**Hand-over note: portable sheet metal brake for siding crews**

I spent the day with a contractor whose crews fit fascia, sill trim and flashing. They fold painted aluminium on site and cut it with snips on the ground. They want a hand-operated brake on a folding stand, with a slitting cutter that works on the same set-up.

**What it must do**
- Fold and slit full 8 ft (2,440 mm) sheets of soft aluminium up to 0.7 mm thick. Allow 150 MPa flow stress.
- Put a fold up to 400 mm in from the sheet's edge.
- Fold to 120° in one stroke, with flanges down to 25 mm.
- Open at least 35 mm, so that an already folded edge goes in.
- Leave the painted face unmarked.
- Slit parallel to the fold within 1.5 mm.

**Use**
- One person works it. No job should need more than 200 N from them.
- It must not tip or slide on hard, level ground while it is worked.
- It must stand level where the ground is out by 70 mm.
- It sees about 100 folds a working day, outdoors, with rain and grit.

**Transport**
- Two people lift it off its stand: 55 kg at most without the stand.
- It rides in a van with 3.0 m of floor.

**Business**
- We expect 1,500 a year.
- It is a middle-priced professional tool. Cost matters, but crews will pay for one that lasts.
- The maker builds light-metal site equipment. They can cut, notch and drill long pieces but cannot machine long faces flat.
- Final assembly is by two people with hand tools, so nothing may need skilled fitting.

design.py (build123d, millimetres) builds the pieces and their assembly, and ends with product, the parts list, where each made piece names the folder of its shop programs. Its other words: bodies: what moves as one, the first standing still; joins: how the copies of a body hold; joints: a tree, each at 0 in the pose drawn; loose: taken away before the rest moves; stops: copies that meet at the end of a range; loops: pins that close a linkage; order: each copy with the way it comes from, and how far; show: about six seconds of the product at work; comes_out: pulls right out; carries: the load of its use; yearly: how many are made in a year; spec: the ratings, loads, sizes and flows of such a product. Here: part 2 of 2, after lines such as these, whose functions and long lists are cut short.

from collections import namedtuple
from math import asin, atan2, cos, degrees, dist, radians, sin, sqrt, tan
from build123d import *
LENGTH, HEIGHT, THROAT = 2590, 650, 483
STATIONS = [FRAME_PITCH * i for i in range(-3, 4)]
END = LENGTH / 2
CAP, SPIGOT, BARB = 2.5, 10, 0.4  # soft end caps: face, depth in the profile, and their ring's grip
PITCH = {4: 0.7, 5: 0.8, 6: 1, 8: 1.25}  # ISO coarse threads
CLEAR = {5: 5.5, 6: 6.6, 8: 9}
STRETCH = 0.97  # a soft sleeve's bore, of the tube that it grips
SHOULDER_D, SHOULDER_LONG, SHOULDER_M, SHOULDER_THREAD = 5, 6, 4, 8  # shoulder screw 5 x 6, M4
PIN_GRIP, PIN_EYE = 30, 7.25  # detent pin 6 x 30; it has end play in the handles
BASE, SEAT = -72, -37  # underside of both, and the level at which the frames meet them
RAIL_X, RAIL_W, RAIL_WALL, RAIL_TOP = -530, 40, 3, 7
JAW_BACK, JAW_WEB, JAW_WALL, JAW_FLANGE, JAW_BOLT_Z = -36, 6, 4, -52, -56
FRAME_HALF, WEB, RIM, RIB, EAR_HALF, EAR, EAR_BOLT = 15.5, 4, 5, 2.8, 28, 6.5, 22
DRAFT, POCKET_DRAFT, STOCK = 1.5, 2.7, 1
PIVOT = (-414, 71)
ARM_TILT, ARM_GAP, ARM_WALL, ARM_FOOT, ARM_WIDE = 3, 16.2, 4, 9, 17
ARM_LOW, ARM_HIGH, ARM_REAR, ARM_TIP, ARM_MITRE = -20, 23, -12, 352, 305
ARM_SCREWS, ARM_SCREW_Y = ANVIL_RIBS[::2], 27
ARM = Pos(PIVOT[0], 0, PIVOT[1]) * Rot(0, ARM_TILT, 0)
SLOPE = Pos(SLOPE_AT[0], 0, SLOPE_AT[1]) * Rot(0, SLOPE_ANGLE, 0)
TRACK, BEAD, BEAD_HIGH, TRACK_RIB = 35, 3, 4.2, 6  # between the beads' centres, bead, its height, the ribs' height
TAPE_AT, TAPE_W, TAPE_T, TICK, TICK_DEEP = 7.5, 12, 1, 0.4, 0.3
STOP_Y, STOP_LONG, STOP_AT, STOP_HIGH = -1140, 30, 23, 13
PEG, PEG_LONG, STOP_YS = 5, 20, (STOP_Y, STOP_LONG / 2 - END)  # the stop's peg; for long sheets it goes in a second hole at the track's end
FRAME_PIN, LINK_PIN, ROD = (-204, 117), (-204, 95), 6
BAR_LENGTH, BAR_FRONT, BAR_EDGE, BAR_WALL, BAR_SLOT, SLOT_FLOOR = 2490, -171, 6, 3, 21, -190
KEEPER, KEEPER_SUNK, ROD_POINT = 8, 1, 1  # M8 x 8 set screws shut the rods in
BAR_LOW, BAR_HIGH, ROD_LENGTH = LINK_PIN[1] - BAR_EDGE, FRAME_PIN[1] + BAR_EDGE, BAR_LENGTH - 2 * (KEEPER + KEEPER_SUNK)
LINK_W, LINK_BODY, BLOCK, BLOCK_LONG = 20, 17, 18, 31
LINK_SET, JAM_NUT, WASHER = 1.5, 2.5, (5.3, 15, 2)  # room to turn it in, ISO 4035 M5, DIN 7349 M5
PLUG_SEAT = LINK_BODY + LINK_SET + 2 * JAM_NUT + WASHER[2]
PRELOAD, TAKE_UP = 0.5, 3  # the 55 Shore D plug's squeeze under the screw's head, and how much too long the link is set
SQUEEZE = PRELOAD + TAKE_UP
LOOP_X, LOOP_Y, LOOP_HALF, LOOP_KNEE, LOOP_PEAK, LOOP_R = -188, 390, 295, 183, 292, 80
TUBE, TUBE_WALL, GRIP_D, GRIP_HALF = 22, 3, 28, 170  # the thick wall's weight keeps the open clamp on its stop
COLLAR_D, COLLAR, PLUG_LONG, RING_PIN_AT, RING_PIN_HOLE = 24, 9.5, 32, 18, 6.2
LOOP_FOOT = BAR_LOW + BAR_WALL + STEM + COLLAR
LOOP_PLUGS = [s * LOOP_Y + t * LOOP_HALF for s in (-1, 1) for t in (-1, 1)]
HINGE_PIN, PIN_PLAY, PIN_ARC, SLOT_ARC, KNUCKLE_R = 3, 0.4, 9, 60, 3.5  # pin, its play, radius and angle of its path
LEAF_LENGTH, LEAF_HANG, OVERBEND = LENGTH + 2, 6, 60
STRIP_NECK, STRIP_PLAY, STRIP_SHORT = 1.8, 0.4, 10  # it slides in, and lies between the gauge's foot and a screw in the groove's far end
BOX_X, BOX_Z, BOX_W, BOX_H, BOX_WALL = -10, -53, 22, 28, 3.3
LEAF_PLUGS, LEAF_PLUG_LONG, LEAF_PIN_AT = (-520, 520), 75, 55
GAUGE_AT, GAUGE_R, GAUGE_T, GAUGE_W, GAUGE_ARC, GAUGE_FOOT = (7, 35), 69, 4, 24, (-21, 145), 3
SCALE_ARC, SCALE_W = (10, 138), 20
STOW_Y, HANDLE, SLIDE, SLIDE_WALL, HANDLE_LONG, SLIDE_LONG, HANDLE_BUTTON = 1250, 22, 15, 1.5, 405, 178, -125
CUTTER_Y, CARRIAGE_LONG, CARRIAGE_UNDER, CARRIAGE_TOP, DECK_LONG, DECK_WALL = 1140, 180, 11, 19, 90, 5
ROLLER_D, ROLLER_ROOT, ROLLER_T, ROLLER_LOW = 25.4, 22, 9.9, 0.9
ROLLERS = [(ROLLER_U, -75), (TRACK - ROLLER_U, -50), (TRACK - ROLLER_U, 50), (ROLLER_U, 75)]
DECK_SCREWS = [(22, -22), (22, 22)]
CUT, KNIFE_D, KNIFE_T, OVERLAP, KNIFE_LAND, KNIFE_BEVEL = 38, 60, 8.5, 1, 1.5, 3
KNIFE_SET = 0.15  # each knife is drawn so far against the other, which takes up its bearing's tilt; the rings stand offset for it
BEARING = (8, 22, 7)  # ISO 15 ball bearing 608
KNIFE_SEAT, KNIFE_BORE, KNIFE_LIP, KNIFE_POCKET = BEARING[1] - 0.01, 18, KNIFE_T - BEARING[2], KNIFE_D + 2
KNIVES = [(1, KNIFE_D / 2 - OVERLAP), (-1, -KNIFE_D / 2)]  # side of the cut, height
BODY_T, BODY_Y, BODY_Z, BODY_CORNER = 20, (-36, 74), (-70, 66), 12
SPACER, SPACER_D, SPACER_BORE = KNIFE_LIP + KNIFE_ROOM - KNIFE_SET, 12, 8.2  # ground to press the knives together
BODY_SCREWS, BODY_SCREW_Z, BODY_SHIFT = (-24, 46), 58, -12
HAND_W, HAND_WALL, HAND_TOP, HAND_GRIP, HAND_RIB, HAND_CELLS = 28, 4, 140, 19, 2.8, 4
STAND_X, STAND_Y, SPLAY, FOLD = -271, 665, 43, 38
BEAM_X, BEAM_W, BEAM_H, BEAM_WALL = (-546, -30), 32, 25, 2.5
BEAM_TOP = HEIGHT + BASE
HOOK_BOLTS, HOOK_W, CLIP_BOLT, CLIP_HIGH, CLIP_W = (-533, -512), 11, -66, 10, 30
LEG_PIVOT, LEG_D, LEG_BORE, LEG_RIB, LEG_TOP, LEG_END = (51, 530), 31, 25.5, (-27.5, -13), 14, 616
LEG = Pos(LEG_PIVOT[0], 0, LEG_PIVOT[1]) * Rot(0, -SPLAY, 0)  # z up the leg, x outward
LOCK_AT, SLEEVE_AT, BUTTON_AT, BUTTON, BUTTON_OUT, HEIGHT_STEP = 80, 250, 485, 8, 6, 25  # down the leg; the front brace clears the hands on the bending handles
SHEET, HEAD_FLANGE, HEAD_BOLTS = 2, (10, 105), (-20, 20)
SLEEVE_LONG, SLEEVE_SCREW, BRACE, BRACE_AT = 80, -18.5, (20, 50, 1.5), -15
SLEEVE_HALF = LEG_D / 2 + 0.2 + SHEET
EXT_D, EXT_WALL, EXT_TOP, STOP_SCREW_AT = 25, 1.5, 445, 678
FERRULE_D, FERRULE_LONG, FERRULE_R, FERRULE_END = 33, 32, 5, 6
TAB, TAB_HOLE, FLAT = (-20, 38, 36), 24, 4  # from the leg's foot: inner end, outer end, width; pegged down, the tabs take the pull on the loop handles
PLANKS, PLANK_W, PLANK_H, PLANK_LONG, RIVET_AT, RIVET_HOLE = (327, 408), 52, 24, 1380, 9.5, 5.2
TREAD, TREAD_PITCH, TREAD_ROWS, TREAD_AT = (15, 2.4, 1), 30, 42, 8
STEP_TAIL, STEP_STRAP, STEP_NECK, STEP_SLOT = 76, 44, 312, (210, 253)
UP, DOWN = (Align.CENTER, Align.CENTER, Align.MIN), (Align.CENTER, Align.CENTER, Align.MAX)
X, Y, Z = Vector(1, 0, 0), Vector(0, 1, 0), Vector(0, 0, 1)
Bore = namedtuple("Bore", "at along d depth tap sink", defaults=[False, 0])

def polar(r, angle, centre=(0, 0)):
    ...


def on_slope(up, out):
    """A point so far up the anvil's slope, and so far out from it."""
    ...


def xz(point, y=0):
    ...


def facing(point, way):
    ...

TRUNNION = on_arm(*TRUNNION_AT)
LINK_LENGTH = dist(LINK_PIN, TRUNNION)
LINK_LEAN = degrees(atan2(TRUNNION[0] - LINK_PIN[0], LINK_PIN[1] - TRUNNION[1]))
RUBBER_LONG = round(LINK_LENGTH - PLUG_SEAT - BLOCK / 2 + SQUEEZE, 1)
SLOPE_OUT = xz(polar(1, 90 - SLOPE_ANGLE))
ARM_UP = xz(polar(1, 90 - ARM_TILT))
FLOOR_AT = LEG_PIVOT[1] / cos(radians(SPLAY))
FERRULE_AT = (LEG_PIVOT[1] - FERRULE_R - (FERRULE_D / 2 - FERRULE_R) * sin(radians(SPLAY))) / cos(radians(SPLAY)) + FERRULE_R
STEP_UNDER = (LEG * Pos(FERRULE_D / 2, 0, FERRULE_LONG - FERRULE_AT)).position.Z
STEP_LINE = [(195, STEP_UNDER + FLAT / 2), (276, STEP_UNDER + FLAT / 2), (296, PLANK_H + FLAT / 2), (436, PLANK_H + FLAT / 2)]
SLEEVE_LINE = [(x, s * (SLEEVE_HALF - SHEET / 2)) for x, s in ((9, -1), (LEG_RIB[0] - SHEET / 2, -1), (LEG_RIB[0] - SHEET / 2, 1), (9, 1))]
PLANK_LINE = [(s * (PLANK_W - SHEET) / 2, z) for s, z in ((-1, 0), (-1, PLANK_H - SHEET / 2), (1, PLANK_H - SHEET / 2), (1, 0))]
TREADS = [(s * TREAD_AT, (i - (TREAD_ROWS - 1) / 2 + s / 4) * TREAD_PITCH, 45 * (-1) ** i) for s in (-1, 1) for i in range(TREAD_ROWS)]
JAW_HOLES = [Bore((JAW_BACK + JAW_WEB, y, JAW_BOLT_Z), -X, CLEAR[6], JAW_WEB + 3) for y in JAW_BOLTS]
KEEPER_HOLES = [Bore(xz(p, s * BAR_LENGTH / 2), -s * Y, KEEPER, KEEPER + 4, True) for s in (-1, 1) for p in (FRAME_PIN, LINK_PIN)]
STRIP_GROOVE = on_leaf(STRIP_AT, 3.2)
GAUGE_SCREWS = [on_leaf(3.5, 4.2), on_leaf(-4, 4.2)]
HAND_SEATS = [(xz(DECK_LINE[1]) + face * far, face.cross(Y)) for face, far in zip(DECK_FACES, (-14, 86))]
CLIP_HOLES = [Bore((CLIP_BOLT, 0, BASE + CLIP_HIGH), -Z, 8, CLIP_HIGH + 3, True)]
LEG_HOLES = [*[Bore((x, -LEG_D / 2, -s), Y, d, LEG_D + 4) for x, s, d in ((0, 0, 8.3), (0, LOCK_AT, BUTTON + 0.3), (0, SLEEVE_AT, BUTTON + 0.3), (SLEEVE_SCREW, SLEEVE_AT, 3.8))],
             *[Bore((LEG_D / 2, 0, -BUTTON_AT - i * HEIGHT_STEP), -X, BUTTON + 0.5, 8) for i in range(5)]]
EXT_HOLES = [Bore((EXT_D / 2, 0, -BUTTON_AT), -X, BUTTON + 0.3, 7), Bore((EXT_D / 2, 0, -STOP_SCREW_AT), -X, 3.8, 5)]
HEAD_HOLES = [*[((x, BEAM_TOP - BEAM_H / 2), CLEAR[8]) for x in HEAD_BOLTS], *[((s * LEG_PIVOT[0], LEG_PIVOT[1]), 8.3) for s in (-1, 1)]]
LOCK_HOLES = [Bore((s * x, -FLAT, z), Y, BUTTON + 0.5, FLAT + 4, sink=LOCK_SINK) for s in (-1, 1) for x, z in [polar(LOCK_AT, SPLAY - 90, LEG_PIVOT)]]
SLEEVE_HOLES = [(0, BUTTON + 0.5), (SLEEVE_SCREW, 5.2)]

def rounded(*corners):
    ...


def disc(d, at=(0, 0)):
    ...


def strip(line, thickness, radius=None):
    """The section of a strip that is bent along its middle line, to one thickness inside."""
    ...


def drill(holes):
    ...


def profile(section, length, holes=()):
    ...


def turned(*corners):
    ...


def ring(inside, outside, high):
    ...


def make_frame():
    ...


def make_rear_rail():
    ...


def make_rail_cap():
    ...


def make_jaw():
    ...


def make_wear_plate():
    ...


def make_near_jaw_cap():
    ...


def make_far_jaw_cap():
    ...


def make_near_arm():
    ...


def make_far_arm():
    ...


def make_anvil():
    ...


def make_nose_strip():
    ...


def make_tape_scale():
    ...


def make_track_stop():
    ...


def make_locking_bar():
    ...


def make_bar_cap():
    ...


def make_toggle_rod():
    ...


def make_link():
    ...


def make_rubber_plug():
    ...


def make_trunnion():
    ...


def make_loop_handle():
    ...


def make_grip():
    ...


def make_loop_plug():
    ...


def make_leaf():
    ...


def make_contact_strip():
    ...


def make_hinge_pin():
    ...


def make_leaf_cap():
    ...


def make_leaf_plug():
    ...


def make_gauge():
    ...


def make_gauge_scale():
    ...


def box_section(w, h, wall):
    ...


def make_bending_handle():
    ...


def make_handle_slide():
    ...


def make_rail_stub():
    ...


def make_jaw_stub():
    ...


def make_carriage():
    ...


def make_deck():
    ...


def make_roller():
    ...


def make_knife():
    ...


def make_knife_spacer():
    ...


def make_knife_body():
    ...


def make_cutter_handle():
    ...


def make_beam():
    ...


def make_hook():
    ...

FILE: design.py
def clip_section():
    """It rocks on its heel, so that the screw draws its toe onto the jaw's flange."""
    toe, heel, top, step = JAW_FLANGE + 10, CLIP_BOLT - 13, BASE + CLIP_HIGH, JAW_FLANGE - 0.5
    return rounded((heel, BASE, 1), (heel + 5, BASE), (heel + 6, BASE + 1), (step, BASE + 1), (step, BASE + JAW_WALL), (toe, BASE + JAW_WALL, 0.5), (toe, top, 3), (heel, top, 3))

def make_clip():
    return profile(clip_section(), CLIP_W, CLIP_HOLES)


def on_leg(down, out):
    return polar(out, SPLAY, polar(down, SPLAY - 90, LEG_PIVOT))


HEAD_EDGE = LEG_D / 2 - FLAT  # where the stop flanges begin to bend
HEAD_SIDE = [on_leg((LEG_PIVOT[1] + HEAD_EDGE * sin(radians(SPLAY)) - BEAM_TOP) / cos(radians(SPLAY)), HEAD_EDGE), on_leg(HEAD_FLANGE[1], HEAD_EDGE),
             on_leg(HEAD_FLANGE[1], HEAD_EDGE - 1)]
HEAD_LINE = [(HEAD_EDGE - 1, -FLAT / 2), (LEG_D / 2 + FLAT / 2, -FLAT / 2), (LEG_D / 2 + FLAT / 2, BEAM_W / 2 - 0.4)]


def make_head_plate():
    with BuildPart() as plate:
        with BuildSketch(Plane(LEG).offset(-HEAD_FLANGE[0])):  # the leg spreads against this flange
            add(strip(HEAD_LINE, FLAT))
        extrude(amount=HEAD_FLANGE[0] - HEAD_FLANGE[1])
        mirror(about=Plane.YZ)
        with BuildSketch(Plane.XZ):
            Polygon(*HEAD_SIDE, *[(-x, z) for x, z in reversed(HEAD_SIDE)], align=None)
        extrude(amount=FLAT)
        drill([Bore(xz(p), -Y, d, FLAT) for p, d in HEAD_HOLES] + LOCK_HOLES)
    return plate.part


def leg_section():
    with BuildSketch() as section:
        Circle(LEG_D / 2)
        with Locations((sum(LEG_RIB) / 2, 0)):
            RectangleRounded(LEG_RIB[1] - LEG_RIB[0], LEG_D, 2.5)
            RectangleRounded(LEG_RIB[1] - LEG_RIB[0] - 4.8, LEG_D - 4.8, 1, mode=Mode.SUBTRACT)
        Circle(LEG_BORE / 2, mode=Mode.SUBTRACT)
    return section.sketch


def down_leg(section, start, end, holes):
    with BuildPart() as piece:
        with BuildSketch(Plane.XY.offset(-start)):
            add(section)
        extrude(amount=start - end)
        drill(holes)
    return piece.part


def make_leg():
    return down_leg(leg_section(), -LEG_TOP, LEG_END, LEG_HOLES)


def make_front_extension():
    return down_leg(disc(EXT_D) - disc(EXT_D - 2 * EXT_WALL), EXT_TOP, FERRULE_AT - FERRULE_END, EXT_HOLES[:1])


REAR_END = FLOOR_AT - FLAT / cos(radians(SPLAY))


def make_rear_extension():
    with BuildPart() as tube:
        add(down_leg(disc(EXT_D) - disc(EXT_D - 2 * EXT_WALL), EXT_TOP, FLOOR_AT + EXT_D, EXT_HOLES))
        split(bisect_by=Plane(Pos(0, 0, -REAR_END) * Rot(0, SPLAY, 0)))
    return tube.part


def tab_shape():
    with BuildSketch() as shape:
        with Locations((TAB[0], 0)):
            RectangleRounded(TAB[1] - TAB[0], TAB[2], 2, align=(Align.MIN, Align.CENTER))
        with Locations((TAB_HOLE + 3, 0)):
            Circle(CLEAR[8] / 2, mode=Mode.SUBTRACT)
    return shape.sketch


def make_foot_tab():
    with BuildPart() as tab:
        extrude(tab_shape(), amount=FLAT)
    return tab.part


def make_sleeve():
    return down_leg(strip(SLEEVE_LINE, SHEET), -SLEEVE_LONG / 2, SLEEVE_LONG / 2, [Bore((x, -SLEEVE_HALF, 0), Y, d, 2 * SLEEVE_HALF) for x, d in SLEEVE_HOLES])


BRACE_LONG = 2 * (STAND_Y - SLEEVE_HALF)


def make_brace():
    return profile(box_section(*BRACE), BRACE_LONG)


STEP_RIVETS = [x + s * RIVET_AT for x in PLANKS for s in (-1, 1)]

def step_plan():
    (tail, _), *_, (tip, _) = STEP_LINE
    a, b = STEP_SLOT
    return [(tail, -STEP_TAIL / 2, 2), (a, -STEP_TAIL / 2, 2), (a, EXT_D / 2 + 1, 8), (b, EXT_D / 2 + 1, 8), (b, -STEP_TAIL / 2, 2), (STEP_NECK, -STEP_TAIL / 2, 3),
            (STEP_NECK, -STEP_STRAP / 2, 3), (tip, -STEP_STRAP / 2, 3), (tip, STEP_STRAP / 2, 3), (STEP_NECK, STEP_STRAP / 2, 3), (STEP_NECK, STEP_TAIL / 2, 3), (tail, STEP_TAIL / 2, 2)]


def make_step_bracket():
    with BuildPart() as bracket:
        add(profile(strip(STEP_LINE, FLAT), STEP_TAIL))
        with BuildSketch():
            add(rounded(*step_plan()))
        extrude(amount=2 * STEP_UNDER, mode=Mode.INTERSECT)
        drill([Bore((x, 0, PLANK_H), Z, RIVET_HOLE, FLAT) for x in STEP_RIVETS])
    return bracket.part


PLANK_HOLES = [(s * RIVET_AT, t * STAND_Y) for s in (-1, 1) for t in (-1, 1)]

def make_plank():
    long, wide, high = TREAD
    with BuildPart() as tread:
        with BuildSketch():
            RectangleRounded(long + 2 * high, wide + 2 * high, wide / 2 + high - 0.1)
        extrude(amount=high, taper=45)
    with BuildPart() as plank:
        add(profile(strip(PLANK_LINE, SHEET), PLANK_LONG, [Bore((x, y, PLANK_H), -Z, RIVET_HOLE, SHEET) for x, y in PLANK_HOLES]))
        with Locations(*[Location((x, y, PLANK_H), (0, 0, turn)) for x, y, turn in TREADS]):
            add(tread.part)
            with Locations((0, 0, -SHEET)):
                add(tread.part, mode=Mode.SUBTRACT)
    return plank.part


# ---- Standard parts

HEX = {5: (8, 3.5, 4.7, 6.2), 6: (10, 4, 5.2, 7), 8: (13, 5.3, 6.8, 9.2)}  # across flats, head, nut, lock nut


def shank(d, length):
    return [(0, -length), (d / 2 - 0.6, -length), (d / 2, 0.6 - length), (d / 2, 0)]


def hexagon(d, high):
    with BuildPart() as head:
        with BuildSketch():
            RegularPolygon(HEX[d][0] / 2, 6, major_radius=False)
        extrude(amount=high)
    return head.part


def make_bolt(d, length):
    with BuildPart() as bolt:
        add(hexagon(d, HEX[d][1]))
        add(turned(*shank(d, length), (0, 0)))
    return bolt.part


def make_lock_nut(d):
    flats, _, high, whole = HEX[d]
    with BuildPart() as nut:
        add(hexagon(d, high))
        add(turned((0, 0), (0.47 * flats, 0), (0.47 * flats, whole, 1), (0, whole)))
        Hole(d / 2)
    return nut.part


def make_thin_nut():
    with BuildPart() as nut:
        add(hexagon(5, JAM_NUT))
        Hole(5 / 2)
    return nut.part


def socket_head(corners, key, top, deep):
    with BuildPart() as screw:
        add(turned(*corners, (0, top)))
        with BuildSketch(Plane.XY.offset(top)):
            RegularPolygon(key / 2, 6, major_radius=False)
        extrude(amount=-deep, mode=Mode.SUBTRACT)
    return screw.part


def make_cap_screw(d, length):
    head, key = {5: (8.5, 4), 6: (10, 5), 8: (13, 6)}[d]
    return socket_head([*shank(d, length), (head / 2, 0), (head / 2, d, 0.5)], key, d, 0.55 * d)


def make_set_screw():
    return socket_head(shank(KEEPER, KEEPER), 4, 0, 3)


def make_button_screw(length):
    return socket_head([*shank(5, length), (4.75, 0), (4.75, 2.75, 2.4)], 3, 2.75, 1.7)


def make_shoulder_screw():
    top = SHOULDER_LONG + 4
    return socket_head([*shank(SHOULDER_M, SHOULDER_THREAD), (SHOULDER_D / 2, 0), (SHOULDER_D / 2, SHOULDER_LONG), (4.5, SHOULDER_LONG), (4.5, top, 0.4)], 2.5, top, 2)


def make_tapping_screw(d, length):
    high = 0.83 * d
    with BuildPart() as screw:
        add(turned((0, -length), (0.1 * d, -length), (d / 2, 0.8 * d - length), (d / 2, 0), (0.95 * d, 0), (0.95 * d, high, 0.4 * d), (0, high)))
        with Locations(*[Location((0, 0, high), (0, 0, a)) for a in (0, 90)]):
            Box(0.9 * d, 0.2 * d, 0.4 * d, align=DOWN, mode=Mode.SUBTRACT)
    return screw.part


def make_pin(d, length, point):
    return turned((0, 0), (d / 2 - point, 0), (d / 2, point), (d / 2, length - point), (d / 2 - point, length), (0, length))


def make_rivet():
    grip = FLAT + SHEET
    return turned((0, 3), (4.35, 3, 2.9), (4.35, 0), (2.5, 0), (2.5, -grip), (4.35, -grip), (4.35, -grip - 3, 2.9), (0, -grip - 3))


def make_bearing_ring(inside, outside):
    return ring(inside, outside, BEARING[2])


def make_ring_pin():
    with BuildPart() as pin:
        add(turned(*shank(6, PIN_GRIP + 7), (5, 0), (5, 2), (3, 2), (3, 10, 0.8), (0, 10)))
        with Locations((-3.75, 0, 2), (3.75, 0, 2)):
            Box(4, 8, 8, align=UP, mode=Mode.SUBTRACT)
        drill([Bore((-5, 0, PIN_EYE), X, 2.5, 10)])
        with Locations((2.3, 0, -PIN_GRIP - 1.25)):
            Sphere(1.25)
    return pin.part


def make_pin_ring():
    with BuildPart() as ring:
        with Locations(Location((0, 0, PIN_EYE + 11.75), (90, 0, 0))):
            Torus(11.75, 0.75)
    return ring.part


def make_snap_leaf(d, seat, wide=10):
    z, flat, back = seat - 0.3, d / 2 + 2, d / 2 - 45.7
    return profile(strip([(flat, z), (-flat, z), (back, 2.4), (back, -2.4), (-flat, -z), (flat, -z)], 0.6, 1.8), wide)


def make_snap_stud(d, top, seat):
    return turned((0, seat), (d / 2, seat), (d / 2, top, 0.4 * d), (0, top))


def make_snap_button(d, top, seat, wide=10):
    return make_snap_leaf(d, seat, wide) + make_snap_stud(d, top, seat)


def make_ferrule():
    return turned((0, 0), (FERRULE_D / 2, 0, FERRULE_R), (FERRULE_D / 2, FERRULE_LONG), (STRETCH * EXT_D / 2, FERRULE_LONG), (STRETCH * EXT_D / 2, FERRULE_END), (0, FERRULE_END))


if __name__ == "__main__":
    brake = Pos(0, 0, HEIGHT)
    stations = [brake * Pos(0, y, 0) for y in STATIONS]
    links = [s * Pos(xz(LINK_PIN)) * Rot(0, -LINK_LEAN, 0) for s in stations]
    leaf_at = brake * Rot(0, -LEAF_HANG, 0)
    gauge_at = leaf_at * Pos(0, -LEAF_LENGTH / 2, 0)
    cutter = brake * Pos(0, CUTTER_Y, 0)
    rollers = [cutter * SLOPE * Pos(-u, y, 0) for u, y in ROLLERS]
    knives = [cutter * facing((CUT, BODY_SHIFT, z), side * X) for side, z in KNIVES]
    axles = [p * Pos(0, 0, -KNIFE_SET) for p in knives]
    stows = [brake * Pos(0, s * STOW_Y, JAW_BOLT_Z) * Rot(90 + s * 90, 0, 0) for s in (-1, 1)]
    beams = [Pos(0, s * STAND_Y, 0) for s in (-1, 1)]
    sides = [Pos(STAND_X, 0, 0) * Rot(0, 0, turn) for turn in (0, 180)]
    legs = [(side * Pos(0, s * STAND_Y, 0) * LEG, s) for side in sides for s in (-1, 1)]
    stand_bolts = [*[(b * Pos(STAND_X + x, 0, BEAM_TOP - BEAM_H / 2), -Y) for b in beams for x in HEAD_BOLTS], *[(Pos(p.position), -Y) for p, _ in legs]]
    ring_pins = [*[brake * Plane((LOOP_X, y + s * (PIN_GRIP - TUBE / 2 - 0.5), LOOP_FOOT + RING_PIN_AT), x_dir=-s * X, z_dir=s * Y).location for y, s in zip(LOOP_PLUGS, (-1, 1, -1, 1))],
                 *[leaf_at * Plane((BOX_X, y + HANDLE / 2 + 0.5 - PIN_GRIP, BOX_Z + BOX_H / 2 - BOX_WALL - LEAF_PIN_AT), x_dir=X, z_dir=-Y).location for y in LEAF_PLUGS]]
    ear_seat = EAR - STOCK - (EAR_BOLT - 5.8) * tan(radians(DRAFT))

    frame, near_arm, far_arm, link, rubber, trunnion = make_frame(), make_near_arm(), make_far_arm(), make_link(), make_rubber_plug(), make_trunnion()
    m6, m8, m6_nut, m8_nut, m5, shoulder = make_bolt(6, 20), make_bolt(8, 55), make_lock_nut(6), make_lock_nut(8), make_button_screw(16), make_shoulder_screw()
    leg, plank, head_plate, m48, m6_cap = make_leg(), make_plank(), make_head_plate(), make_tapping_screw(4.8, 13), make_cap_screw(6, 12)
    leg_seat, extension_seat = [sqrt(bore ** 2 - 10 ** 2) / 2 - 0.05 for bore in (LEG_BORE, EXT_D - 2 * EXT_WALL)]
    locks = [p * Plane((0, 0, -LOCK_AT), x_dir=Z, z_dir=s * Y).location for p, s in legs[::3]]

    assembly = Compound(children=[
        *[s * frame for s in stations],  # Frame
        brake * make_rear_rail(),  # Rear rail-1
        *[brake * Pos(RAIL_X, s * (END - CAP), 0) * Rot(0, 0, 90 + s * 90) * make_rail_cap() for s in (-1, 1)],  # Rail cap
        *[p * Pos(RAIL_X, s * EAR_BOLT, SEAT + ear_seat) * m6_cap for p in stations for s in (-1, 1)],  # Rail screw
        brake * make_jaw(),  # Jaw-1
        brake * make_wear_plate(),  # Wear plate-1
        brake * Pos(0, CAP - END, 0) * make_near_jaw_cap(),  # Near jaw cap-1
        brake * Pos(0, END - CAP, 0) * make_far_jaw_cap(),  # Far jaw cap-1
        *[brake * facing(h.at, X) * m6 for h in JAW_HOLES],  # Jaw bolt
        *[p * facing((JAW_BACK - ear_seat, s * EAR_BOLT, JAW_BOLT_Z), -X) * m6_nut for p in stations for s in (-1, 1)],  # Jaw nut
        *[s * ARM * near_arm for s in stations],  # Near arm
        *[s * ARM * far_arm for s in stations],  # Far arm
        *[s * facing(xz(PIVOT, -ARM_GAP - ARM_WALL), -Y) * m8 for s in stations],  # Pivot bolt
        *[s * facing(xz(PIVOT, ARM_GAP + ARM_WALL), Y) * m8_nut for s in stations],  # Pivot nut
        brake * make_anvil(),  # Anvil-1
        brake * make_nose_strip(),  # Nose strip-1
        brake * SLOPE * Pos(-TAPE_AT, 0, -TAPE_T) * Rot(0, 0, 90) * make_tape_scale(),  # Tape scale-1
        *[p * ARM * Pos(u, s * ARM_SCREW_Y, ARM_LOW + ARM_FOOT) * m5 for p in stations for s in (-1, 1) for u in ARM_SCREWS],  # Anvil screw
        brake * Pos(0, STOP_Y, 0) * make_track_stop(),  # Track stop-1
        brake * SLOPE * Pos(-STOP_AT, STOP_Y, STOP_HIGH - PEG_LONG) * make_pin(PEG, PEG_LONG, 0.5),  # Track stop peg-1
        *[p * link for p in links],  # Link
        *[p * Pos(0, 0, -LINK_BODY - LINK_SET - n * JAM_NUT) * make_thin_nut() for p in links for n in (2, 1)],  # Link nut
        *[p * Pos(0, 0, -PLUG_SEAT) * ring(*WASHER) for p in links],  # Link washer
        *[p * Pos(0, 0, -PLUG_SEAT - RUBBER_LONG + SQUEEZE / 2) * rubber for p in links],  # Rubber plug
        *[p * Pos(0, 0, -LINK_LENGTH) * trunnion for p in links],  # Trunnion
        *[p * facing((0, 0, -LINK_LENGTH - BLOCK / 2 - TAKE_UP), -Z) * make_cap_screw(5, 45) for p in links],  # Link screw
        *[p * facing((0, s * BLOCK_LONG / 2, -LINK_LENGTH), s * Y) * shoulder for p in links for s in (-1, 1)],  # Trunnion screw
        brake * make_locking_bar(),  # Locking bar-1
        *[brake * facing(xz(p, -ROD_LENGTH / 2), Y) * make_toggle_rod() for p in (FRAME_PIN, LINK_PIN)],  # Toggle rod
        *[brake * facing(h.at + h.along * KEEPER_SUNK, -h.along) * make_set_screw() for h in KEEPER_HOLES],  # Rod keeper
        *[brake * Pos(0, s * BAR_LENGTH / 2, (BAR_LOW + BAR_HIGH) / 2) * Rot(90 + s * 90, 0, 0) * make_bar_cap() for s in (-1, 1)],  # Bar cap
        *[brake * Pos(LOOP_X, y, BAR_LOW + BAR_WALL) * make_loop_plug() for y in LOOP_PLUGS],  # Loop plug
        *[brake * facing((LOOP_X, y, BAR_LOW), -Z) * make_bolt(8, 16) for y in LOOP_PLUGS],  # Plug bolt
        *[brake * Pos(LOOP_X, s * LOOP_Y, LOOP_FOOT) * make_loop_handle() for s in (-1, 1)],  # Loop handle
        *[brake * Pos(LOOP_X, s * LOOP_Y, LOOP_FOOT) * make_grip() for s in (-1, 1)],  # Grip
        *[p * make_ring_pin() for p in ring_pins],  # Ring pin
        *[p * Pos(0, 0, PIN_EYE) * Rot(90, 0, 0) * Pos(0, 0, -PIN_EYE) * make_pin_ring() for p in ring_pins],  # Pin ring
        leaf_at * make_leaf(),  # Leaf-1
        leaf_at * Pos(0, -STRIP_SHORT / 2, 0) * make_contact_strip(),  # Contact strip-1
        leaf_at * facing(xz(STRIP_GROOVE, LEAF_LENGTH / 2), Y) * make_tapping_screw(4.2, 9.5),  # Strip screw-1
        leaf_at * facing((0, 0, -PIN_ARC), Y) * make_hinge_pin(),  # Hinge pin-1
        *[leaf_at * Pos(BOX_X, s * LEAF_LENGTH / 2, 0) * Rot(0, 0, 90 + s * 90) * make_leaf_cap() for s in (-1, 1)],  # Leaf cap
        *[leaf_at * Pos(BOX_X, y, BOX_Z + BOX_H / 2 - BOX_WALL) * make_leaf_plug() for y in LEAF_PLUGS],  # Leaf plug
        *[leaf_at * facing((BOX_X - BOX_W / 2, y, BOX_Z), -X) * make_button_screw(30) for y in LEAF_PLUGS],  # Leaf plug screw
        *[leaf_at * facing((BOX_X + BOX_W / 2, y, BOX_Z), X) * make_lock_nut(5) for y in LEAF_PLUGS],  # Leaf plug nut
        gauge_at * make_gauge(),  # Gauge-1
        gauge_at * Pos(0, (SCALE_W - GAUGE_W) / 2, 0) * make_gauge_scale(),  # Gauge scale-1
        *[gauge_at * facing(xz(p, -GAUGE_FOOT), -Y) * make_tapping_screw(2.9, 9.5) for p in GAUGE_SCREWS],  # Gauge screw
        *[p * make_bending_handle() for p in stows],  # Bending handle
        *[p * make_handle_slide() for p in stows],  # Handle slide
        *[p * Pos(HANDLE_BUTTON, 0, 0) * Rot(90, 0, 0) * make_snap_button(6, HANDLE / 2 + 2, SLIDE / 2 - SLIDE_WALL, 8) for p in stows],  # Handle button
        *[p * facing((RAIL_X + RAIL_W / 2, 0, 0), X) * make_rail_stub() for p in stows],  # Rail stub
        *[p * facing((RAIL_X + RAIL_W / 2 - RAIL_WALL, 0, 0), -X) * m6_cap for p in stows],  # Stub screw
        *[p * facing((JAW_BACK, 0, 0), -X) * make_jaw_stub() for p in stows],  # Jaw stub
        cutter * make_carriage(),  # Carriage-1
        *[p * Pos(0, 0, ROLLER_LOW) * make_roller() for p in rollers],  # Roller
        *[p * facing((0, 0, CARRIAGE_UNDER), -Z) * shoulder for p in rollers],  # Roller screw
        cutter * make_deck(),  # Deck-1
        *[cutter * SLOPE * facing((-u, y, CARRIAGE_UNDER), -Z) * m5 for u, y in DECK_SCREWS],  # Deck screw
        cutter * Pos(CUT, BODY_SHIFT, 0) * make_knife_body(),  # Knife body-1
        *[cutter * facing((CUT + BODY_T / 2, y + BODY_SHIFT, BODY_SCREW_Z), X) * make_cap_screw(6, 30) for y in BODY_SCREWS],  # Body screw
        *[p * make_knife() for p in knives],  # Knife
        *[p * Pos(0, 0, z) * make_knife_spacer() for p in axles for z in (KNIFE_LIP - SPACER, KNIFE_T)],  # Knife spacer
        *[p * Pos(0, 0, KNIFE_LIP) * make_bearing_ring(BEARING[0], 12.5) for p in axles],  # Bearing inner ring
        *[p * Pos(0, 0, KNIFE_LIP) * make_bearing_ring(12.6, BEARING[1]) for p in knives],  # Bearing outer ring
        axles[0] * Pos(0, 0, KNIFE_T + SPACER) * make_cap_screw(8, 20),  # Upper knife screw-1
        axles[1] * Pos(0, 0, KNIFE_T + SPACER) * make_cap_screw(8, 30),  # Lower knife screw-1
        knives[1] * facing((0, 0, -BODY_T / 2), -Z) * m8_nut,  # Knife nut-1
        cutter * make_cutter_handle(),  # Cutter handle-1
        *[cutter * facing(p + up * HAND_WALL, up) * make_button_screw(10) for p, up in HAND_SEATS],  # Handle screw
        *[b * Pos(0, 0, BEAM_TOP) * make_beam() for b in beams],  # Beam
        *[b * brake * Pos(0, s * (BEAM_W + FLAT) / 2, 0) * make_hook() for b in beams for s in (-1, 1)],  # Hook

        *[b * brake * make_clip() for b in beams],  # Clip
        *[b * brake * facing((x, -BEAM_W / 2 - FLAT, BASE - BEAM_H / 2), -Y) * m8 for b in beams for x in HOOK_BOLTS],  # Hook bolt
        *[b * brake * facing((x, BEAM_W / 2 + FLAT, BASE - BEAM_H / 2), Y) * m8_nut for b in beams for x in HOOK_BOLTS],  # Hook nut
        *[b * brake * facing((CLIP_BOLT, 0, BASE - BEAM_WALL), -Z) * make_cap_screw(8, 12) for b in beams],  # Clip screw
        *[b * Pos(STAND_X, s * BEAM_W / 2, 0) * Rot(0, 0, 90 + s * 90) * head_plate for b in beams for s in (-1, 1)],  # Head plate
        *[p * facing(way * (BEAM_W / 2 + FLAT), way) * m8 for p, way in stand_bolts],  # Stand bolt
        *[p * facing(-way * (BEAM_W / 2 + FLAT), -way) * m8_nut for p, way in stand_bolts],  # Stand nut
        *[p * leg for p, _ in legs],  # Leg
        *[p * Plane((0, 0, -SLEEVE_AT), x_dir=-Z, z_dir=s * Y).location * make_snap_button(BUTTON, LEG_D / 2 + BUTTON_OUT, leg_seat) for p, s in legs],  # Leg button
        *[p * make_snap_leaf(BUTTON, leg_seat + 0.3) for p in locks],  # Lock spring
        *[p * make_snap_stud(BUTTON, LEG_D / 2 + BUTTON_OUT, leg_seat + 0.3) for p in locks],  # Lock button
        *[p * make_front_extension() for p, _ in legs[:2]],  # Front extension

        *[p * make_rear_extension() for p, _ in legs[2:]],  # Rear extension
        *[p * Plane((0, 0, -BUTTON_AT), x_dir=Z, z_dir=X).location * make_snap_button(BUTTON, EXT_D / 2 + 4, extension_seat) for p, _ in legs],  # Height button
        *[p * facing((EXT_D / 2, 0, -STOP_SCREW_AT), X) * m48 for p, _ in legs[2:]],  # Extension stop screw
        *[p * Pos(0, 0, -FERRULE_AT) * make_ferrule() for p, _ in legs[:2]],  # Ferrule
        *[p * Pos(0, 0, -REAR_END) * Rot(0, SPLAY, 0) * Pos(0, 0, -FLAT) * make_foot_tab() for p, _ in legs[2:]],  # Foot tab
        *[p * Pos(0, 0, -SLEEVE_AT) * make_sleeve() for p, _ in legs],  # Sleeve
        *[p * facing((SLEEVE_SCREW, s * SLEEVE_HALF, -SLEEVE_AT), s * Y) * m48 for p, s in legs],  # Sleeve screw
        *[side * LEG * Pos(BRACE_AT, 0, -SLEEVE_AT) * make_brace() for side in sides],  # Brace
        *[b * make_step_bracket() for b in beams],  # Step bracket
        *[Pos(x, 0, 0) * plank for x in PLANKS],  # Plank
        *[b * Pos(x, 0, PLANK_H + FLAT) * make_rivet() for b in beams for x in STEP_RIVETS],  # Step rivet
    ])


def copies(name, *numbers):
    """Copies 1 to n, or from the first number to the second."""
    return [f"{name}-{i}" for i in range(numbers[0] if numbers[1:] else 1, numbers[-1] + 1)]


def made(name, material, finish, **more):
    return name, {"folder": name.lower().replace(" ", "_"), "material": material, "finish": finish, **more}


def bought(name, what, **more):
    return name, {"bought": what, **more}


def put(names, way=None, travel=0, **more):
    step = {"put": [names] if isinstance(names, str) else names, **more}
    return step if way is None else {**step, "from": list(way), "travel": travel}


def group(name, steps, way=None, travel=0, **more):
    return [{"group": name, "steps": steps}, put("@" + name, way, travel, **more)]


def hinge(name, on, moves, at, axis=-Y, **more):
    return {"name": name, "type": "hinge", "on": on, "moves": moves, "at": list(at), "axis": list(axis), **more}


def lifted(point, y=0):
    return xz(point, y) + Z * HEIGHT


ALU, STEEL, FREE, STAINLESS = "aluminium 6063-T6", "mild steel S235", "free-cutting steel 11SMnPb30", "stainless steel 304"
BLACK, GREY, PLASTIC, ZINC = "#232428 paint", "#3a3c42 paint", "black plastic", "zinc steel"
BLACK_ANODISED, GREY_ANODISED = "#232428 anodised", "#3a3c42 anodised"
DARK = {"finish": "blackened steel"}  # black zinc plating, for work outdoors
CLIP_ON = {"material": "spring steel", "finish": ZINC, "flexible": True}
LOCK = "tube snap lock 8 mm, single, for 31 mm tube"
PINNED = {"material": STAINLESS, "finish": "stainless steel"}
SHOULDER = {"material": "alloy steel 12.9", "grams": 3.4, **DARK,
            "threads": [{"male": True, "d": SHOULDER_M, "pitch": PITCH[SHOULDER_M], "from": [0, 0, 0], "to": [0, 0, -SHOULDER_THREAD]}]}
ALONG = LENGTH + 40
LINK_UP = xz(polar(1, 90 + LINK_LEAN))
LEAF_X, LEAF_Z = xz(polar(1, LEAF_HANG)), xz(polar(1, 90 + LEAF_HANG))
LEG_UP = [xz(polar(1, 90 + s * SPLAY)) for s in (1, 1, -1, -1)]
LEG_OUT = [xz(polar(1, 90 - s * (90 - SPLAY))) for s in (1, 1, -1, -1)]
LEG_SIDE = [-Y, Y, Y, -Y]
EXTENSIONS = copies("Front extension", 2) + copies("Rear extension", 2)
OFF_TRACK = END - CUTTER_Y + CARRIAGE_LONG / 2 + 20
SWING = SLOT_ARC - LEAF_HANG
EACH = range(1, len(STATIONS) + 1)


def leg_steps(n):
    up, out, side = LEG_UP[n - 1], LEG_OUT[n - 1], LEG_SIDE[n - 1]
    foot = [put(f"Ferrule-{n}", -up, 40)] if n < 3 else [put(f"Foot tab-{n - 2}", -Z, 20), put(f"Extension stop screw-{n - 2}", out, 20)]
    lock = [put([f"Lock {part}-{(n + 2) // 3}" for part in ("spring", "button")], path=[list(-9 * side), list(160 * up)])] if n in (1, 4) else []
    return [put(f"Leg-{n}"), put(f"Leg button-{n}", -up, 440), *lock,
            *group(f"extension {n}", [put(EXTENSIONS[n - 1]), *foot, put(f"Height button-{n}", up, 100)], -up, 200)]


def stow_steps(n):
    return [put(f"Bending handle-{n}"), *group(f"slide {n}", [put(f"Handle slide-{n}"), put(f"Handle button-{n}", X, 150)], X, 130),
            put(f"Rail stub-{n}", -X, 45), put(f"Jaw stub-{n}", X, 40)]


def link_stack(n):
    return [f"Link washer-{n}", *copies("Link nut", 2 * n - 1, 2 * n), f"Link-{n}"]


def knife_steps(n, way):
    return [put(f"Knife spacer-{2 * n - 1}", way, 20),
            *group(f"knife {n}", [put(f"Knife-{n}"), put([f"Bearing inner ring-{n}", f"Bearing outer ring-{n}"], way, 15)], way, 20), put(f"Knife spacer-{2 * n}", way, 20)]


STAND_ORDER = [
    put(copies("Beam", 2)), put(["Hook-1", "Hook-3"], -Y, 20), put(["Hook-2", "Hook-4"], Y, 20), put(copies("Hook bolt", 4), -Y, 60), put(copies("Hook nut", 4), Y, 20),
    put(["Head plate-2", "Head plate-4"], Y, 30),
    *[step for n in range(1, 5) for step in group(f"leg {n}", leg_steps(n), -Y, 60)],
    put(["Head plate-1", "Head plate-3"], -Y, 30), put(copies("Stand bolt", 8), -Y, 60), put(copies("Stand nut", 8), Y, 20),
    *[step for n in (1, 2) for step in group(f"brace {n}", [put(f"Brace-{n}"), *[put(f"Sleeve-{k}", LEG_SIDE[k - 1], 20) for k in (2 * n - 1, 2 * n)]], -LEG_OUT[2 * n - 1], 60)],
    put(["Sleeve screw-1", "Sleeve screw-4"], -Y, 20), put(["Sleeve screw-2", "Sleeve screw-3"], Y, 20)]
BRAKE_ORDER = [
    put("Rear rail-1"), put(copies("Frame", 7), Z, 60), put(copies("Rail screw", 14), Z, 25),
    *group("jaw", [put("Jaw-1"), put("Wear plate-1", Y, ALONG), put("Near jaw cap-1", -Y, 20), put("Far jaw cap-1", Y, 20)], X, 40),
    *group("near handle", stow_steps(1), -Y, 80), *group("far handle", stow_steps(2), Y, 80),
    put(copies("Stub screw", 2), -X, 60), put(copies("Jaw bolt", 16), X, 30), put(copies("Jaw nut", 14), -X, 20),
    put("Rail cap-1", -Y, 20), put("Rail cap-2", Y, 20),
    put(copies("Near arm", 7), -Y, 40), put(copies("Far arm", 7), Y, 40), put(copies("Pivot bolt", 7), -Y, 60), put(copies("Pivot nut", 7), Y, 20),
    *[step for n in EACH for step in group(f"link {n}", [put(f"Rubber plug-{n}"), put(f"Trunnion-{n}", -LINK_UP, 20), put(f"Link screw-{n}", -LINK_UP, 50),
                                                         *[put(c, LINK_UP, 50) for c in link_stack(n)]], path=[[30, 0, 0], [0, 0, 100]])],
    put(copies("Trunnion screw", 14)[::2], -Y, 30), put(copies("Trunnion screw", 14)[1::2], Y, 30),
    *group("anvil", [put("Anvil-1"), put("Nose strip-1", Y, ALONG), put("Tape scale-1", SLOPE_OUT, 20)], -Y, ALONG),
    put(copies("Anvil screw", 28), ARM_UP, 50), *group("track stop", [put("Track stop-1"), put("Track stop peg-1", SLOPE_OUT, 30)], SLOPE_OUT, 30),
    *group("bar", [put("Locking bar-1"), put(copies("Loop plug", 4), Z, 40), put(copies("Plug bolt", 4), -Z, 20)], X, 50),
    put(copies("Toggle rod", 2), -Y, ALONG), put(copies("Rod keeper", 2), -Y, 20), put(copies("Rod keeper", 3, 4), Y, 20), put("Bar cap-1", -Y, 20), put("Bar cap-2", Y, 20),
    *[step for n in (1, 2) for step in group(f"loop {n}", [put(f"Loop handle-{n}"), put(f"Grip-{n}", along=f"Loop handle-{n}")], Z, 50)],
    *group("leaf", [put("Leaf-1"), put("Contact strip-1", Y, ALONG), put("Strip screw-1", Y, 20), put(copies("Leaf plug", 2), -LEAF_Z, 40),
                    put(copies("Leaf plug screw", 2), -LEAF_X, 40), put(copies("Leaf plug nut", 2), LEAF_X, 20), put("Leaf cap-1", -Y, 20), put("Leaf cap-2", Y, 20)], X - Z, 40),
    put("Hinge pin-1", Y, ALONG),
    *group("gauge", [put("Gauge-1"), put("Gauge scale-1", Z, 30)], -Y, 30), put(copies("Gauge screw", 2), -Y, 40),
    *[put([f"Ring pin-{n}", f"Pin ring-{n}"], Y if n in (2, 4) else -Y, 50) for n in range(1, 7)]]
CUTTER_ORDER = [
    put("Carriage-1"), put("Deck-1", SLOPE_OUT, 20), put(copies("Deck screw", 2), -SLOPE_OUT, 25),
    put(copies("Roller", 4), -SLOPE_OUT, 20), put(copies("Roller screw", 4), -SLOPE_OUT, 25),
    *group("knife body", [put("Knife body-1"), *knife_steps(1, X), put("Upper knife screw-1", X, 30), *knife_steps(2, -X), put("Lower knife screw-1", -X, 40),
                          put("Knife nut-1", X, 20)], X, 40),
    put(copies("Body screw", 2), X, 40), put("Cutter handle-1", Z, 20), *[put(f"Handle screw-{n}", up, 16) for n, (_, up) in enumerate(HAND_SEATS, 1)]]


def leg_body(n):
    a, b = 2 * n - 1, 2 * n
    lower = [*copies("Front extension", 2), *copies("Ferrule", 2)] if n == 1 else [*copies("Rear extension", 2), *copies("Foot tab", 2), *copies("Extension stop screw", 2)]
    return [f"Brace-{n}", *[c for name in ("Leg", "Leg button", "Sleeve", "Sleeve screw", "Height button") for c in copies(name, a, b)], f"Lock spring-{n}", *lower]


def leg_joints(name, n, s):
    """A pair of legs folds once a thumb has pressed its lock in."""
    legs, lock, (x, z) = f"{name} legs", f"{name} lock", on_leg(LOCK_AT, 0)
    return [hinge(legs, "frame", legs, (STAND_X + s * LEG_PIVOT[0], 0, LEG_PIVOT[1]), s * Y, range=[0, FOLD], after={lock: BUTTON_OUT}, lifted=True,
                  holds_by=[f"Lock button-{n}", "Head plate-1"]),
            {"name": lock, "type": "slide", "on": legs, "moves": lock, "at": [STAND_X + s * x, -STAND_Y - LEG_D / 2, z], "axis": [0, 1, 0], "range": [0, BUTTON_OUT]}]


product = {
    "name": "Portable siding brake with roller cutter and folding stand",
    "yearly": 1500,
    "pieces": dict([
        made("Frame", "aluminium A380", BLACK),
        *[made(name, ALU, BLACK_ANODISED) for name in ("Rear rail", "Near arm", "Far arm", "Link", "Track stop", "Bending handle", "Handle slide", "Carriage", "Deck", "Beam", "Clip", "Leg")],
        *[made(name, ALU, GREY_ANODISED) for name in ("Jaw", "Anvil", "Locking bar", "Leaf")],
        *[made(name, STAINLESS, "stainless steel") for name in ("Wear plate", "Nose strip", "Toggle rod")],
        made("Hinge pin", STAINLESS, "stainless steel", set=True),
        *[made(name, "TPE", PLASTIC) for name in ("Rail cap", "Near jaw cap", "Far jaw cap", "Bar cap", "Leaf cap")],
        *[made(name, "PA6-GF30", PLASTIC) for name in ("Gauge", "Cutter handle")],
        *[made(name, "ASA", "#f2d80e plastic") for name in ("Tape scale", "Gauge scale")],
        *[made(name, FREE, ZINC) for name in ("Loop plug", "Trunnion", "Rail stub", "Jaw stub", "Knife spacer")],
        *[made(name, STEEL, BLACK) for name in ("Loop handle", "Hook", "Head plate", "Front extension", "Rear extension", "Foot tab", "Sleeve", "Brace")],
        *[made(name, STEEL, GREY) for name in ("Step bracket", "Plank")],
        made("Leaf plug", "alloy steel 42CrMo4", ZINC),
        made("Knife body", "aluminium 6061-T6", BLACK_ANODISED),
        made("Rubber plug", "TPU", "black rubber"),
        made("Contact strip", "TPU", "#55575c rubber"),
        made("Roller", "acetal (POM)", "#d8d8d4 plastic"),
        made("Knife", "tool steel O1", "steel"),
        # Every screw in a tapped hole has threadlocker, and the link screws, which are set, a nylon patch
        *[bought(name, "ISO4762 M6x12", **DARK) for name in ("Rail screw", "Stub screw")],
        *[bought(name, "ISO4017 M8x55", **DARK) for name in ("Pivot bolt", "Hook bolt", "Stand bolt")],
        *[bought(name, "ISO7040 M8") for name in ("Pivot nut", "Knife nut", "Hook nut", "Stand nut")],
        *[bought(name, "ISO7380 M5x16", **DARK) for name in ("Anvil screw", "Deck screw")],
        *[bought(name, "TAPPING 4.8x13", **DARK) for name in ("Sleeve screw", "Extension stop screw")],
        *[bought(name, "shoulder screw 5 x 6, M4, 12.9", **SHOULDER) for name in ("Trunnion screw", "Roller screw")],
        *[bought(name, "BEARING 608") for name in ("Bearing inner ring", "Bearing outer ring")],
        bought("Jaw nut", "ISO7040 M6"), bought("Leaf plug nut", "ISO7040 M5"), bought("Jaw bolt", "ISO4017 M6x20", **DARK), bought("Plug bolt", "ISO4017 M8x16", **DARK),
        bought("Track stop peg", "ISO2338 5x20", **DARK), bought("Leaf plug screw", "ISO7380 M5x30", **DARK), bought("Handle screw", "ISO7380 M5x10", **DARK),
        bought("Link screw", "ISO4762 M5x45"), bought("Clip screw", "ISO4762 M8x12"), bought("Body screw", "ISO4762 M6x30", **DARK),
        bought("Upper knife screw", "ISO4762 M8x20"), bought("Lower knife screw", "ISO4762 M8x30"),
        bought("Gauge screw", "TAPPING 2.9x9.5"), bought("Step rivet", "RIVET 5x6"),
        bought("Link nut", "ISO4035 M5"), bought("Rod keeper", "ISO4026 M8x8"), bought("Strip screw", "TAPPING 4.2x9.5", **DARK),
        bought("Link washer", "thick washer DIN7349 M5, 15 x 2, zinc steel", material="mild steel", finish=ZINC, grams=2.4),
        bought("Ring pin", "detent pin 6 x 30 with ring, stainless, 17 kN double shear", grams=10.4, **PINNED),
        bought("Pin ring", "detent pin 6 x 30 with ring, stainless, 17 kN double shear", grams=1, **PINNED),
        bought("Leg button", "tube snap button 8 mm, single, for 31 mm tube", grams=8, **CLIP_ON),
        bought("Lock spring", LOCK, grams=4, **CLIP_ON), bought("Lock button", LOCK, grams=4, material=STEEL, finish=ZINC),
        bought("Height button", "tube snap button 8 mm, single, for 25 mm tube", grams=7, **CLIP_ON),
        bought("Handle button", "tube snap button 6 mm, single, for 15 mm square tube", grams=4, **CLIP_ON),
        bought("Grip", "foam grip sleeve 22 x 28 x 360", material="foam", finish="#3a3c42 rubber", grams=18),
        bought("Ferrule", "rubber ferrule for 25 mm tube", material="rubber", finish="black rubber", grams=16)]),
    "bodies": {
        "frame": ["Frame-1"],  # the bending handles stay stowed in it; for a fold they are pinned onto the leaf's plugs
        "bar": ["Locking bar-1", *copies("Toggle rod", 2), *copies("Bar cap", 2), *copies("Loop plug", 4), *copies("Plug bolt", 4), *copies("Loop handle", 2),
                *copies("Grip", 2), *copies("Ring pin", 4), *copies("Pin ring", 4), *copies("Rod keeper", 4)],
        "clamp": ["Anvil-1", "Nose strip-1", "Tape scale-1", "Track stop-1", "Track stop peg-1", *copies("Anvil screw", 28),
                  *[c for name in ("Near arm", "Far arm", "Pivot bolt", "Pivot nut") for c in copies(name, 7)]],
        **{f"link {n}": [f"Trunnion-{n}", f"Rubber plug-{n}", *link_stack(n), f"Link screw-{n}", *copies("Trunnion screw", 2 * n - 1, 2 * n)] for n in EACH},
        "hinge pin": ["Hinge pin-1"],
        "leaf": ["Leaf-1", "Contact strip-1", "Strip screw-1", "Gauge-1", "Gauge scale-1", *copies("Ring pin", 5, 6), *copies("Pin ring", 5, 6),
                 *[c for name in ("Leaf cap", "Leaf plug", "Leaf plug screw", "Leaf plug nut", "Gauge screw") for c in copies(name, 2)]],
        "cutter": ["Carriage-1", "Deck-1", "Knife body-1", "Cutter handle-1", "Upper knife screw-1", "Lower knife screw-1", "Knife nut-1", *copies("Roller screw", 4),
                   *copies("Knife spacer", 4), *[c for name in ("Deck screw", "Body screw", "Handle screw", "Bearing inner ring") for c in copies(name, 2)]],
        **{f"roller {n}": [f"Roller-{n}"] for n in range(1, 5)},
        **{f"knife {n}": [f"Knife-{n}", f"Bearing outer ring-{n}"] for n in (1, 2)},
        "front legs": leg_body(1),
        "rear legs": leg_body(2),
        "front lock": ["Lock button-1"],
        "rear lock": ["Lock button-2"],
        "step": [*copies("Step bracket", 2), *copies("Plank", 2), *copies("Step rivet", 8)]},
    "joins": [
        *[[f"{cap}-{n}", f"{piece}-1", "press"] for cap, piece in (("Rail cap", "Rear rail"), ("Bar cap", "Locking bar"), ("Leaf cap", "Leaf")) for n in (1, 2)],
        ["Near jaw cap-1", "Jaw-1", "press"], ["Far jaw cap-1", "Jaw-1", "press"], ["Track stop peg-1", "Track stop-1", "press"],
        ["Track stop-1", "Anvil-1", "rests"],  # on its peg: it lifts off for a fold past 120 degrees
        ["Nose strip-1", "Anvil-1", "crimp"], ["Wear plate-1", "Jaw-1", "crimp"],  # the nose strip is slid on and staked at its ends
        ["Tape scale-1", "Anvil-1", "glue"], ["Gauge scale-1", "Gauge-1", "glue"],
        *[[f"{a}-{n}", f"{b}-{n}", how] for n in (1, 2) for a, b, how in (("Grip", "Loop handle", "press"), ("Ferrule", "Front extension", "press"),
                                                                          ("Bearing outer ring", "Knife", "press"), ("Foot tab", "Rear extension", "weld"))],  # MIG
        # A ring pin's ball catches behind the handle's tube; the plug inside is only pinned through
        *[[f"Ring pin-{n}", held, "snap"] for n in range(1, 5) for held in (f"Loop handle-{(n + 1) // 2}", f"Loop plug-{n}")],
        *[[f"Ring pin-{n + 4}", f"Leaf plug-{n}", "snap"] for n in (1, 2)],
        *[[f"Leg button-{n}", f"Leg-{n}", "snap"] for n in range(1, 5)],
        ["Lock spring-1", "Leg-1", "clamp"], ["Lock spring-2", "Leg-4", "clamp"],  # sprung against the bore, and riveted to the button in its hole
        *[[f"Height button-{n}", tube, "snap"] for n, tube in enumerate(EXTENSIONS, 1)],
        *[[f"Handle button-{n}", f"Handle slide-{n}", "snap"] for n in (1, 2)],
        *[[f"Step rivet-{i + 1}", held, "stake"] for i in range(8) for held in (f"Step bracket-{i // 4 + 1}", f"Plank-{i // 2 % 2 + 1}")],
        *[[f"Sleeve-{n}", f"Brace-{(n + 1) // 2}", "weld"] for n in range(1, 5)]],
    "joints": [
        # Locked 3 degrees past centre against one stop; open, the loop handles' weight holds the bar on the other
        hinge("unlock", "frame", "bar", lifted(FRAME_PIN), range=[0, 90]),
        hinge("mouth", "frame", "clamp", lifted(PIVOT), range=[-0.05, 7.5]),
        *[hinge(f"link {n}", "bar", f"link {n}", lifted(LINK_PIN, y), range=[-125, 5]) for n, y in zip(EACH, STATIONS)],
        {"name": "cut", "type": "slide", "on": "clamp", "moves": "cutter", "at": list(lifted(on_slope(TRACK / 2, BEAD_HIGH), CUTTER_Y)), "axis": [0, 1, 0],
         "range": [STOP_Y + (STOP_LONG + CARRIAGE_LONG) / 2 - CUTTER_Y, OFF_TRACK], "comes_out": True},
        *[hinge(f"roller {n}", "cutter", f"roller {n}", lifted(on_slope(u, BEAD_HIGH), CUTTER_Y + y), SLOPE_OUT) for n, (u, y) in enumerate(ROLLERS, 1)],
        *[hinge(f"knife {n}", "cutter", f"knife {n}", lifted((CUT + side * KNIFE_T / 2, z), CUTTER_Y + BODY_SHIFT), X) for n, (side, z) in enumerate(KNIVES, 1)],
        # The pin first runs up the jaw's slots, about the bending edge; then the leaf turns on about the pin
        hinge("swing", "frame", "hinge pin", lifted((0, 0)), range=[-LEAF_HANG, SWING], after={"cut": OFF_TRACK}, holds_by="hand"),
        hinge("bend", "hinge pin", "leaf", lifted(polar(PIN_ARC, LEAF_HANG - 90)), range=[-72, OVERBEND], after={"cut": OFF_TRACK, "swing": SWING}, holds_by="hand"),
        {"name": "step", "type": "slide", "on": "frame", "moves": "step", "at": [PLANKS[0], 0, PLANK_H], "axis": [0, 1, 0], "range": [0, 80], "loose": True},
        *leg_joints("front", 1, 1), *leg_joints("rear", 2, -1)],
    "loops": [{"between": [f"link {n}", "clamp"], "at": list(lifted(TRUNNION, y)), "axis": [0, 1, 0]} for n, y in zip(EACH, STATIONS)],
    "stops": [{"joint": "unlock", "at": 0, "between": ["Locking bar-1", "Frame-4"]}, {"joint": "unlock", "at": 90, "between": ["Locking bar-1", "Frame-4"]},
              {"joint": "swing", "at": SWING, "between": ["Hinge pin-1", "Jaw-1"]}, {"joint": "bend", "at": OVERBEND, "between": ["Contact strip-1", "Nose strip-1"]}],
    "carries": [{"on": copies("Plank", 2), "newtons": 1000}],
    "spec": {"work": [{"drive": "unlock", "by": "arm", "out": "mouth", "travel": 7}],
             "loads": [{"joint": "swing", "newton_metres": 56}]},  # a full-length fold in 0.76 mm soft aluminium
    "order": [
        *STAND_ORDER, *group("brake", BRAKE_ORDER, path=[[30, 0, 0], [0, 0, 300]]), put(copies("Clip", 2), path=[[-80, 0, 0], [0, 0, 300]]),
        put(copies("Clip screw", 2), path=[[0, 0, -60], [300, 0, 0]]), *group("cutter", CUTTER_ORDER, Y, OFF_TRACK),
        *group("step", [put(copies("Plank", 2)), put(copies("Step bracket", 2), Z, 20), put(copies("Step rivet", 8), Z, 20)], Y, 80)],
    "show": [
        {"move": {"unlock": 90}, "seconds": 0.8}, {"move": {"unlock": 0}, "seconds": 0.8},
        {"move": {"cut": -2000, "knife 1": 1440, "knife 2": -1440}, "seconds": 1.4}, {"move": {"cut": OFF_TRACK}, "seconds": 1.2},
        {"move": {"swing": SWING}, "seconds": 0.6}, {"move": {"bend": OVERBEND}, "seconds": 0.6}, {"move": {"bend": 0}, "seconds": 0.4}, {"move": {"swing": 0}, "seconds": 0.4}],
}
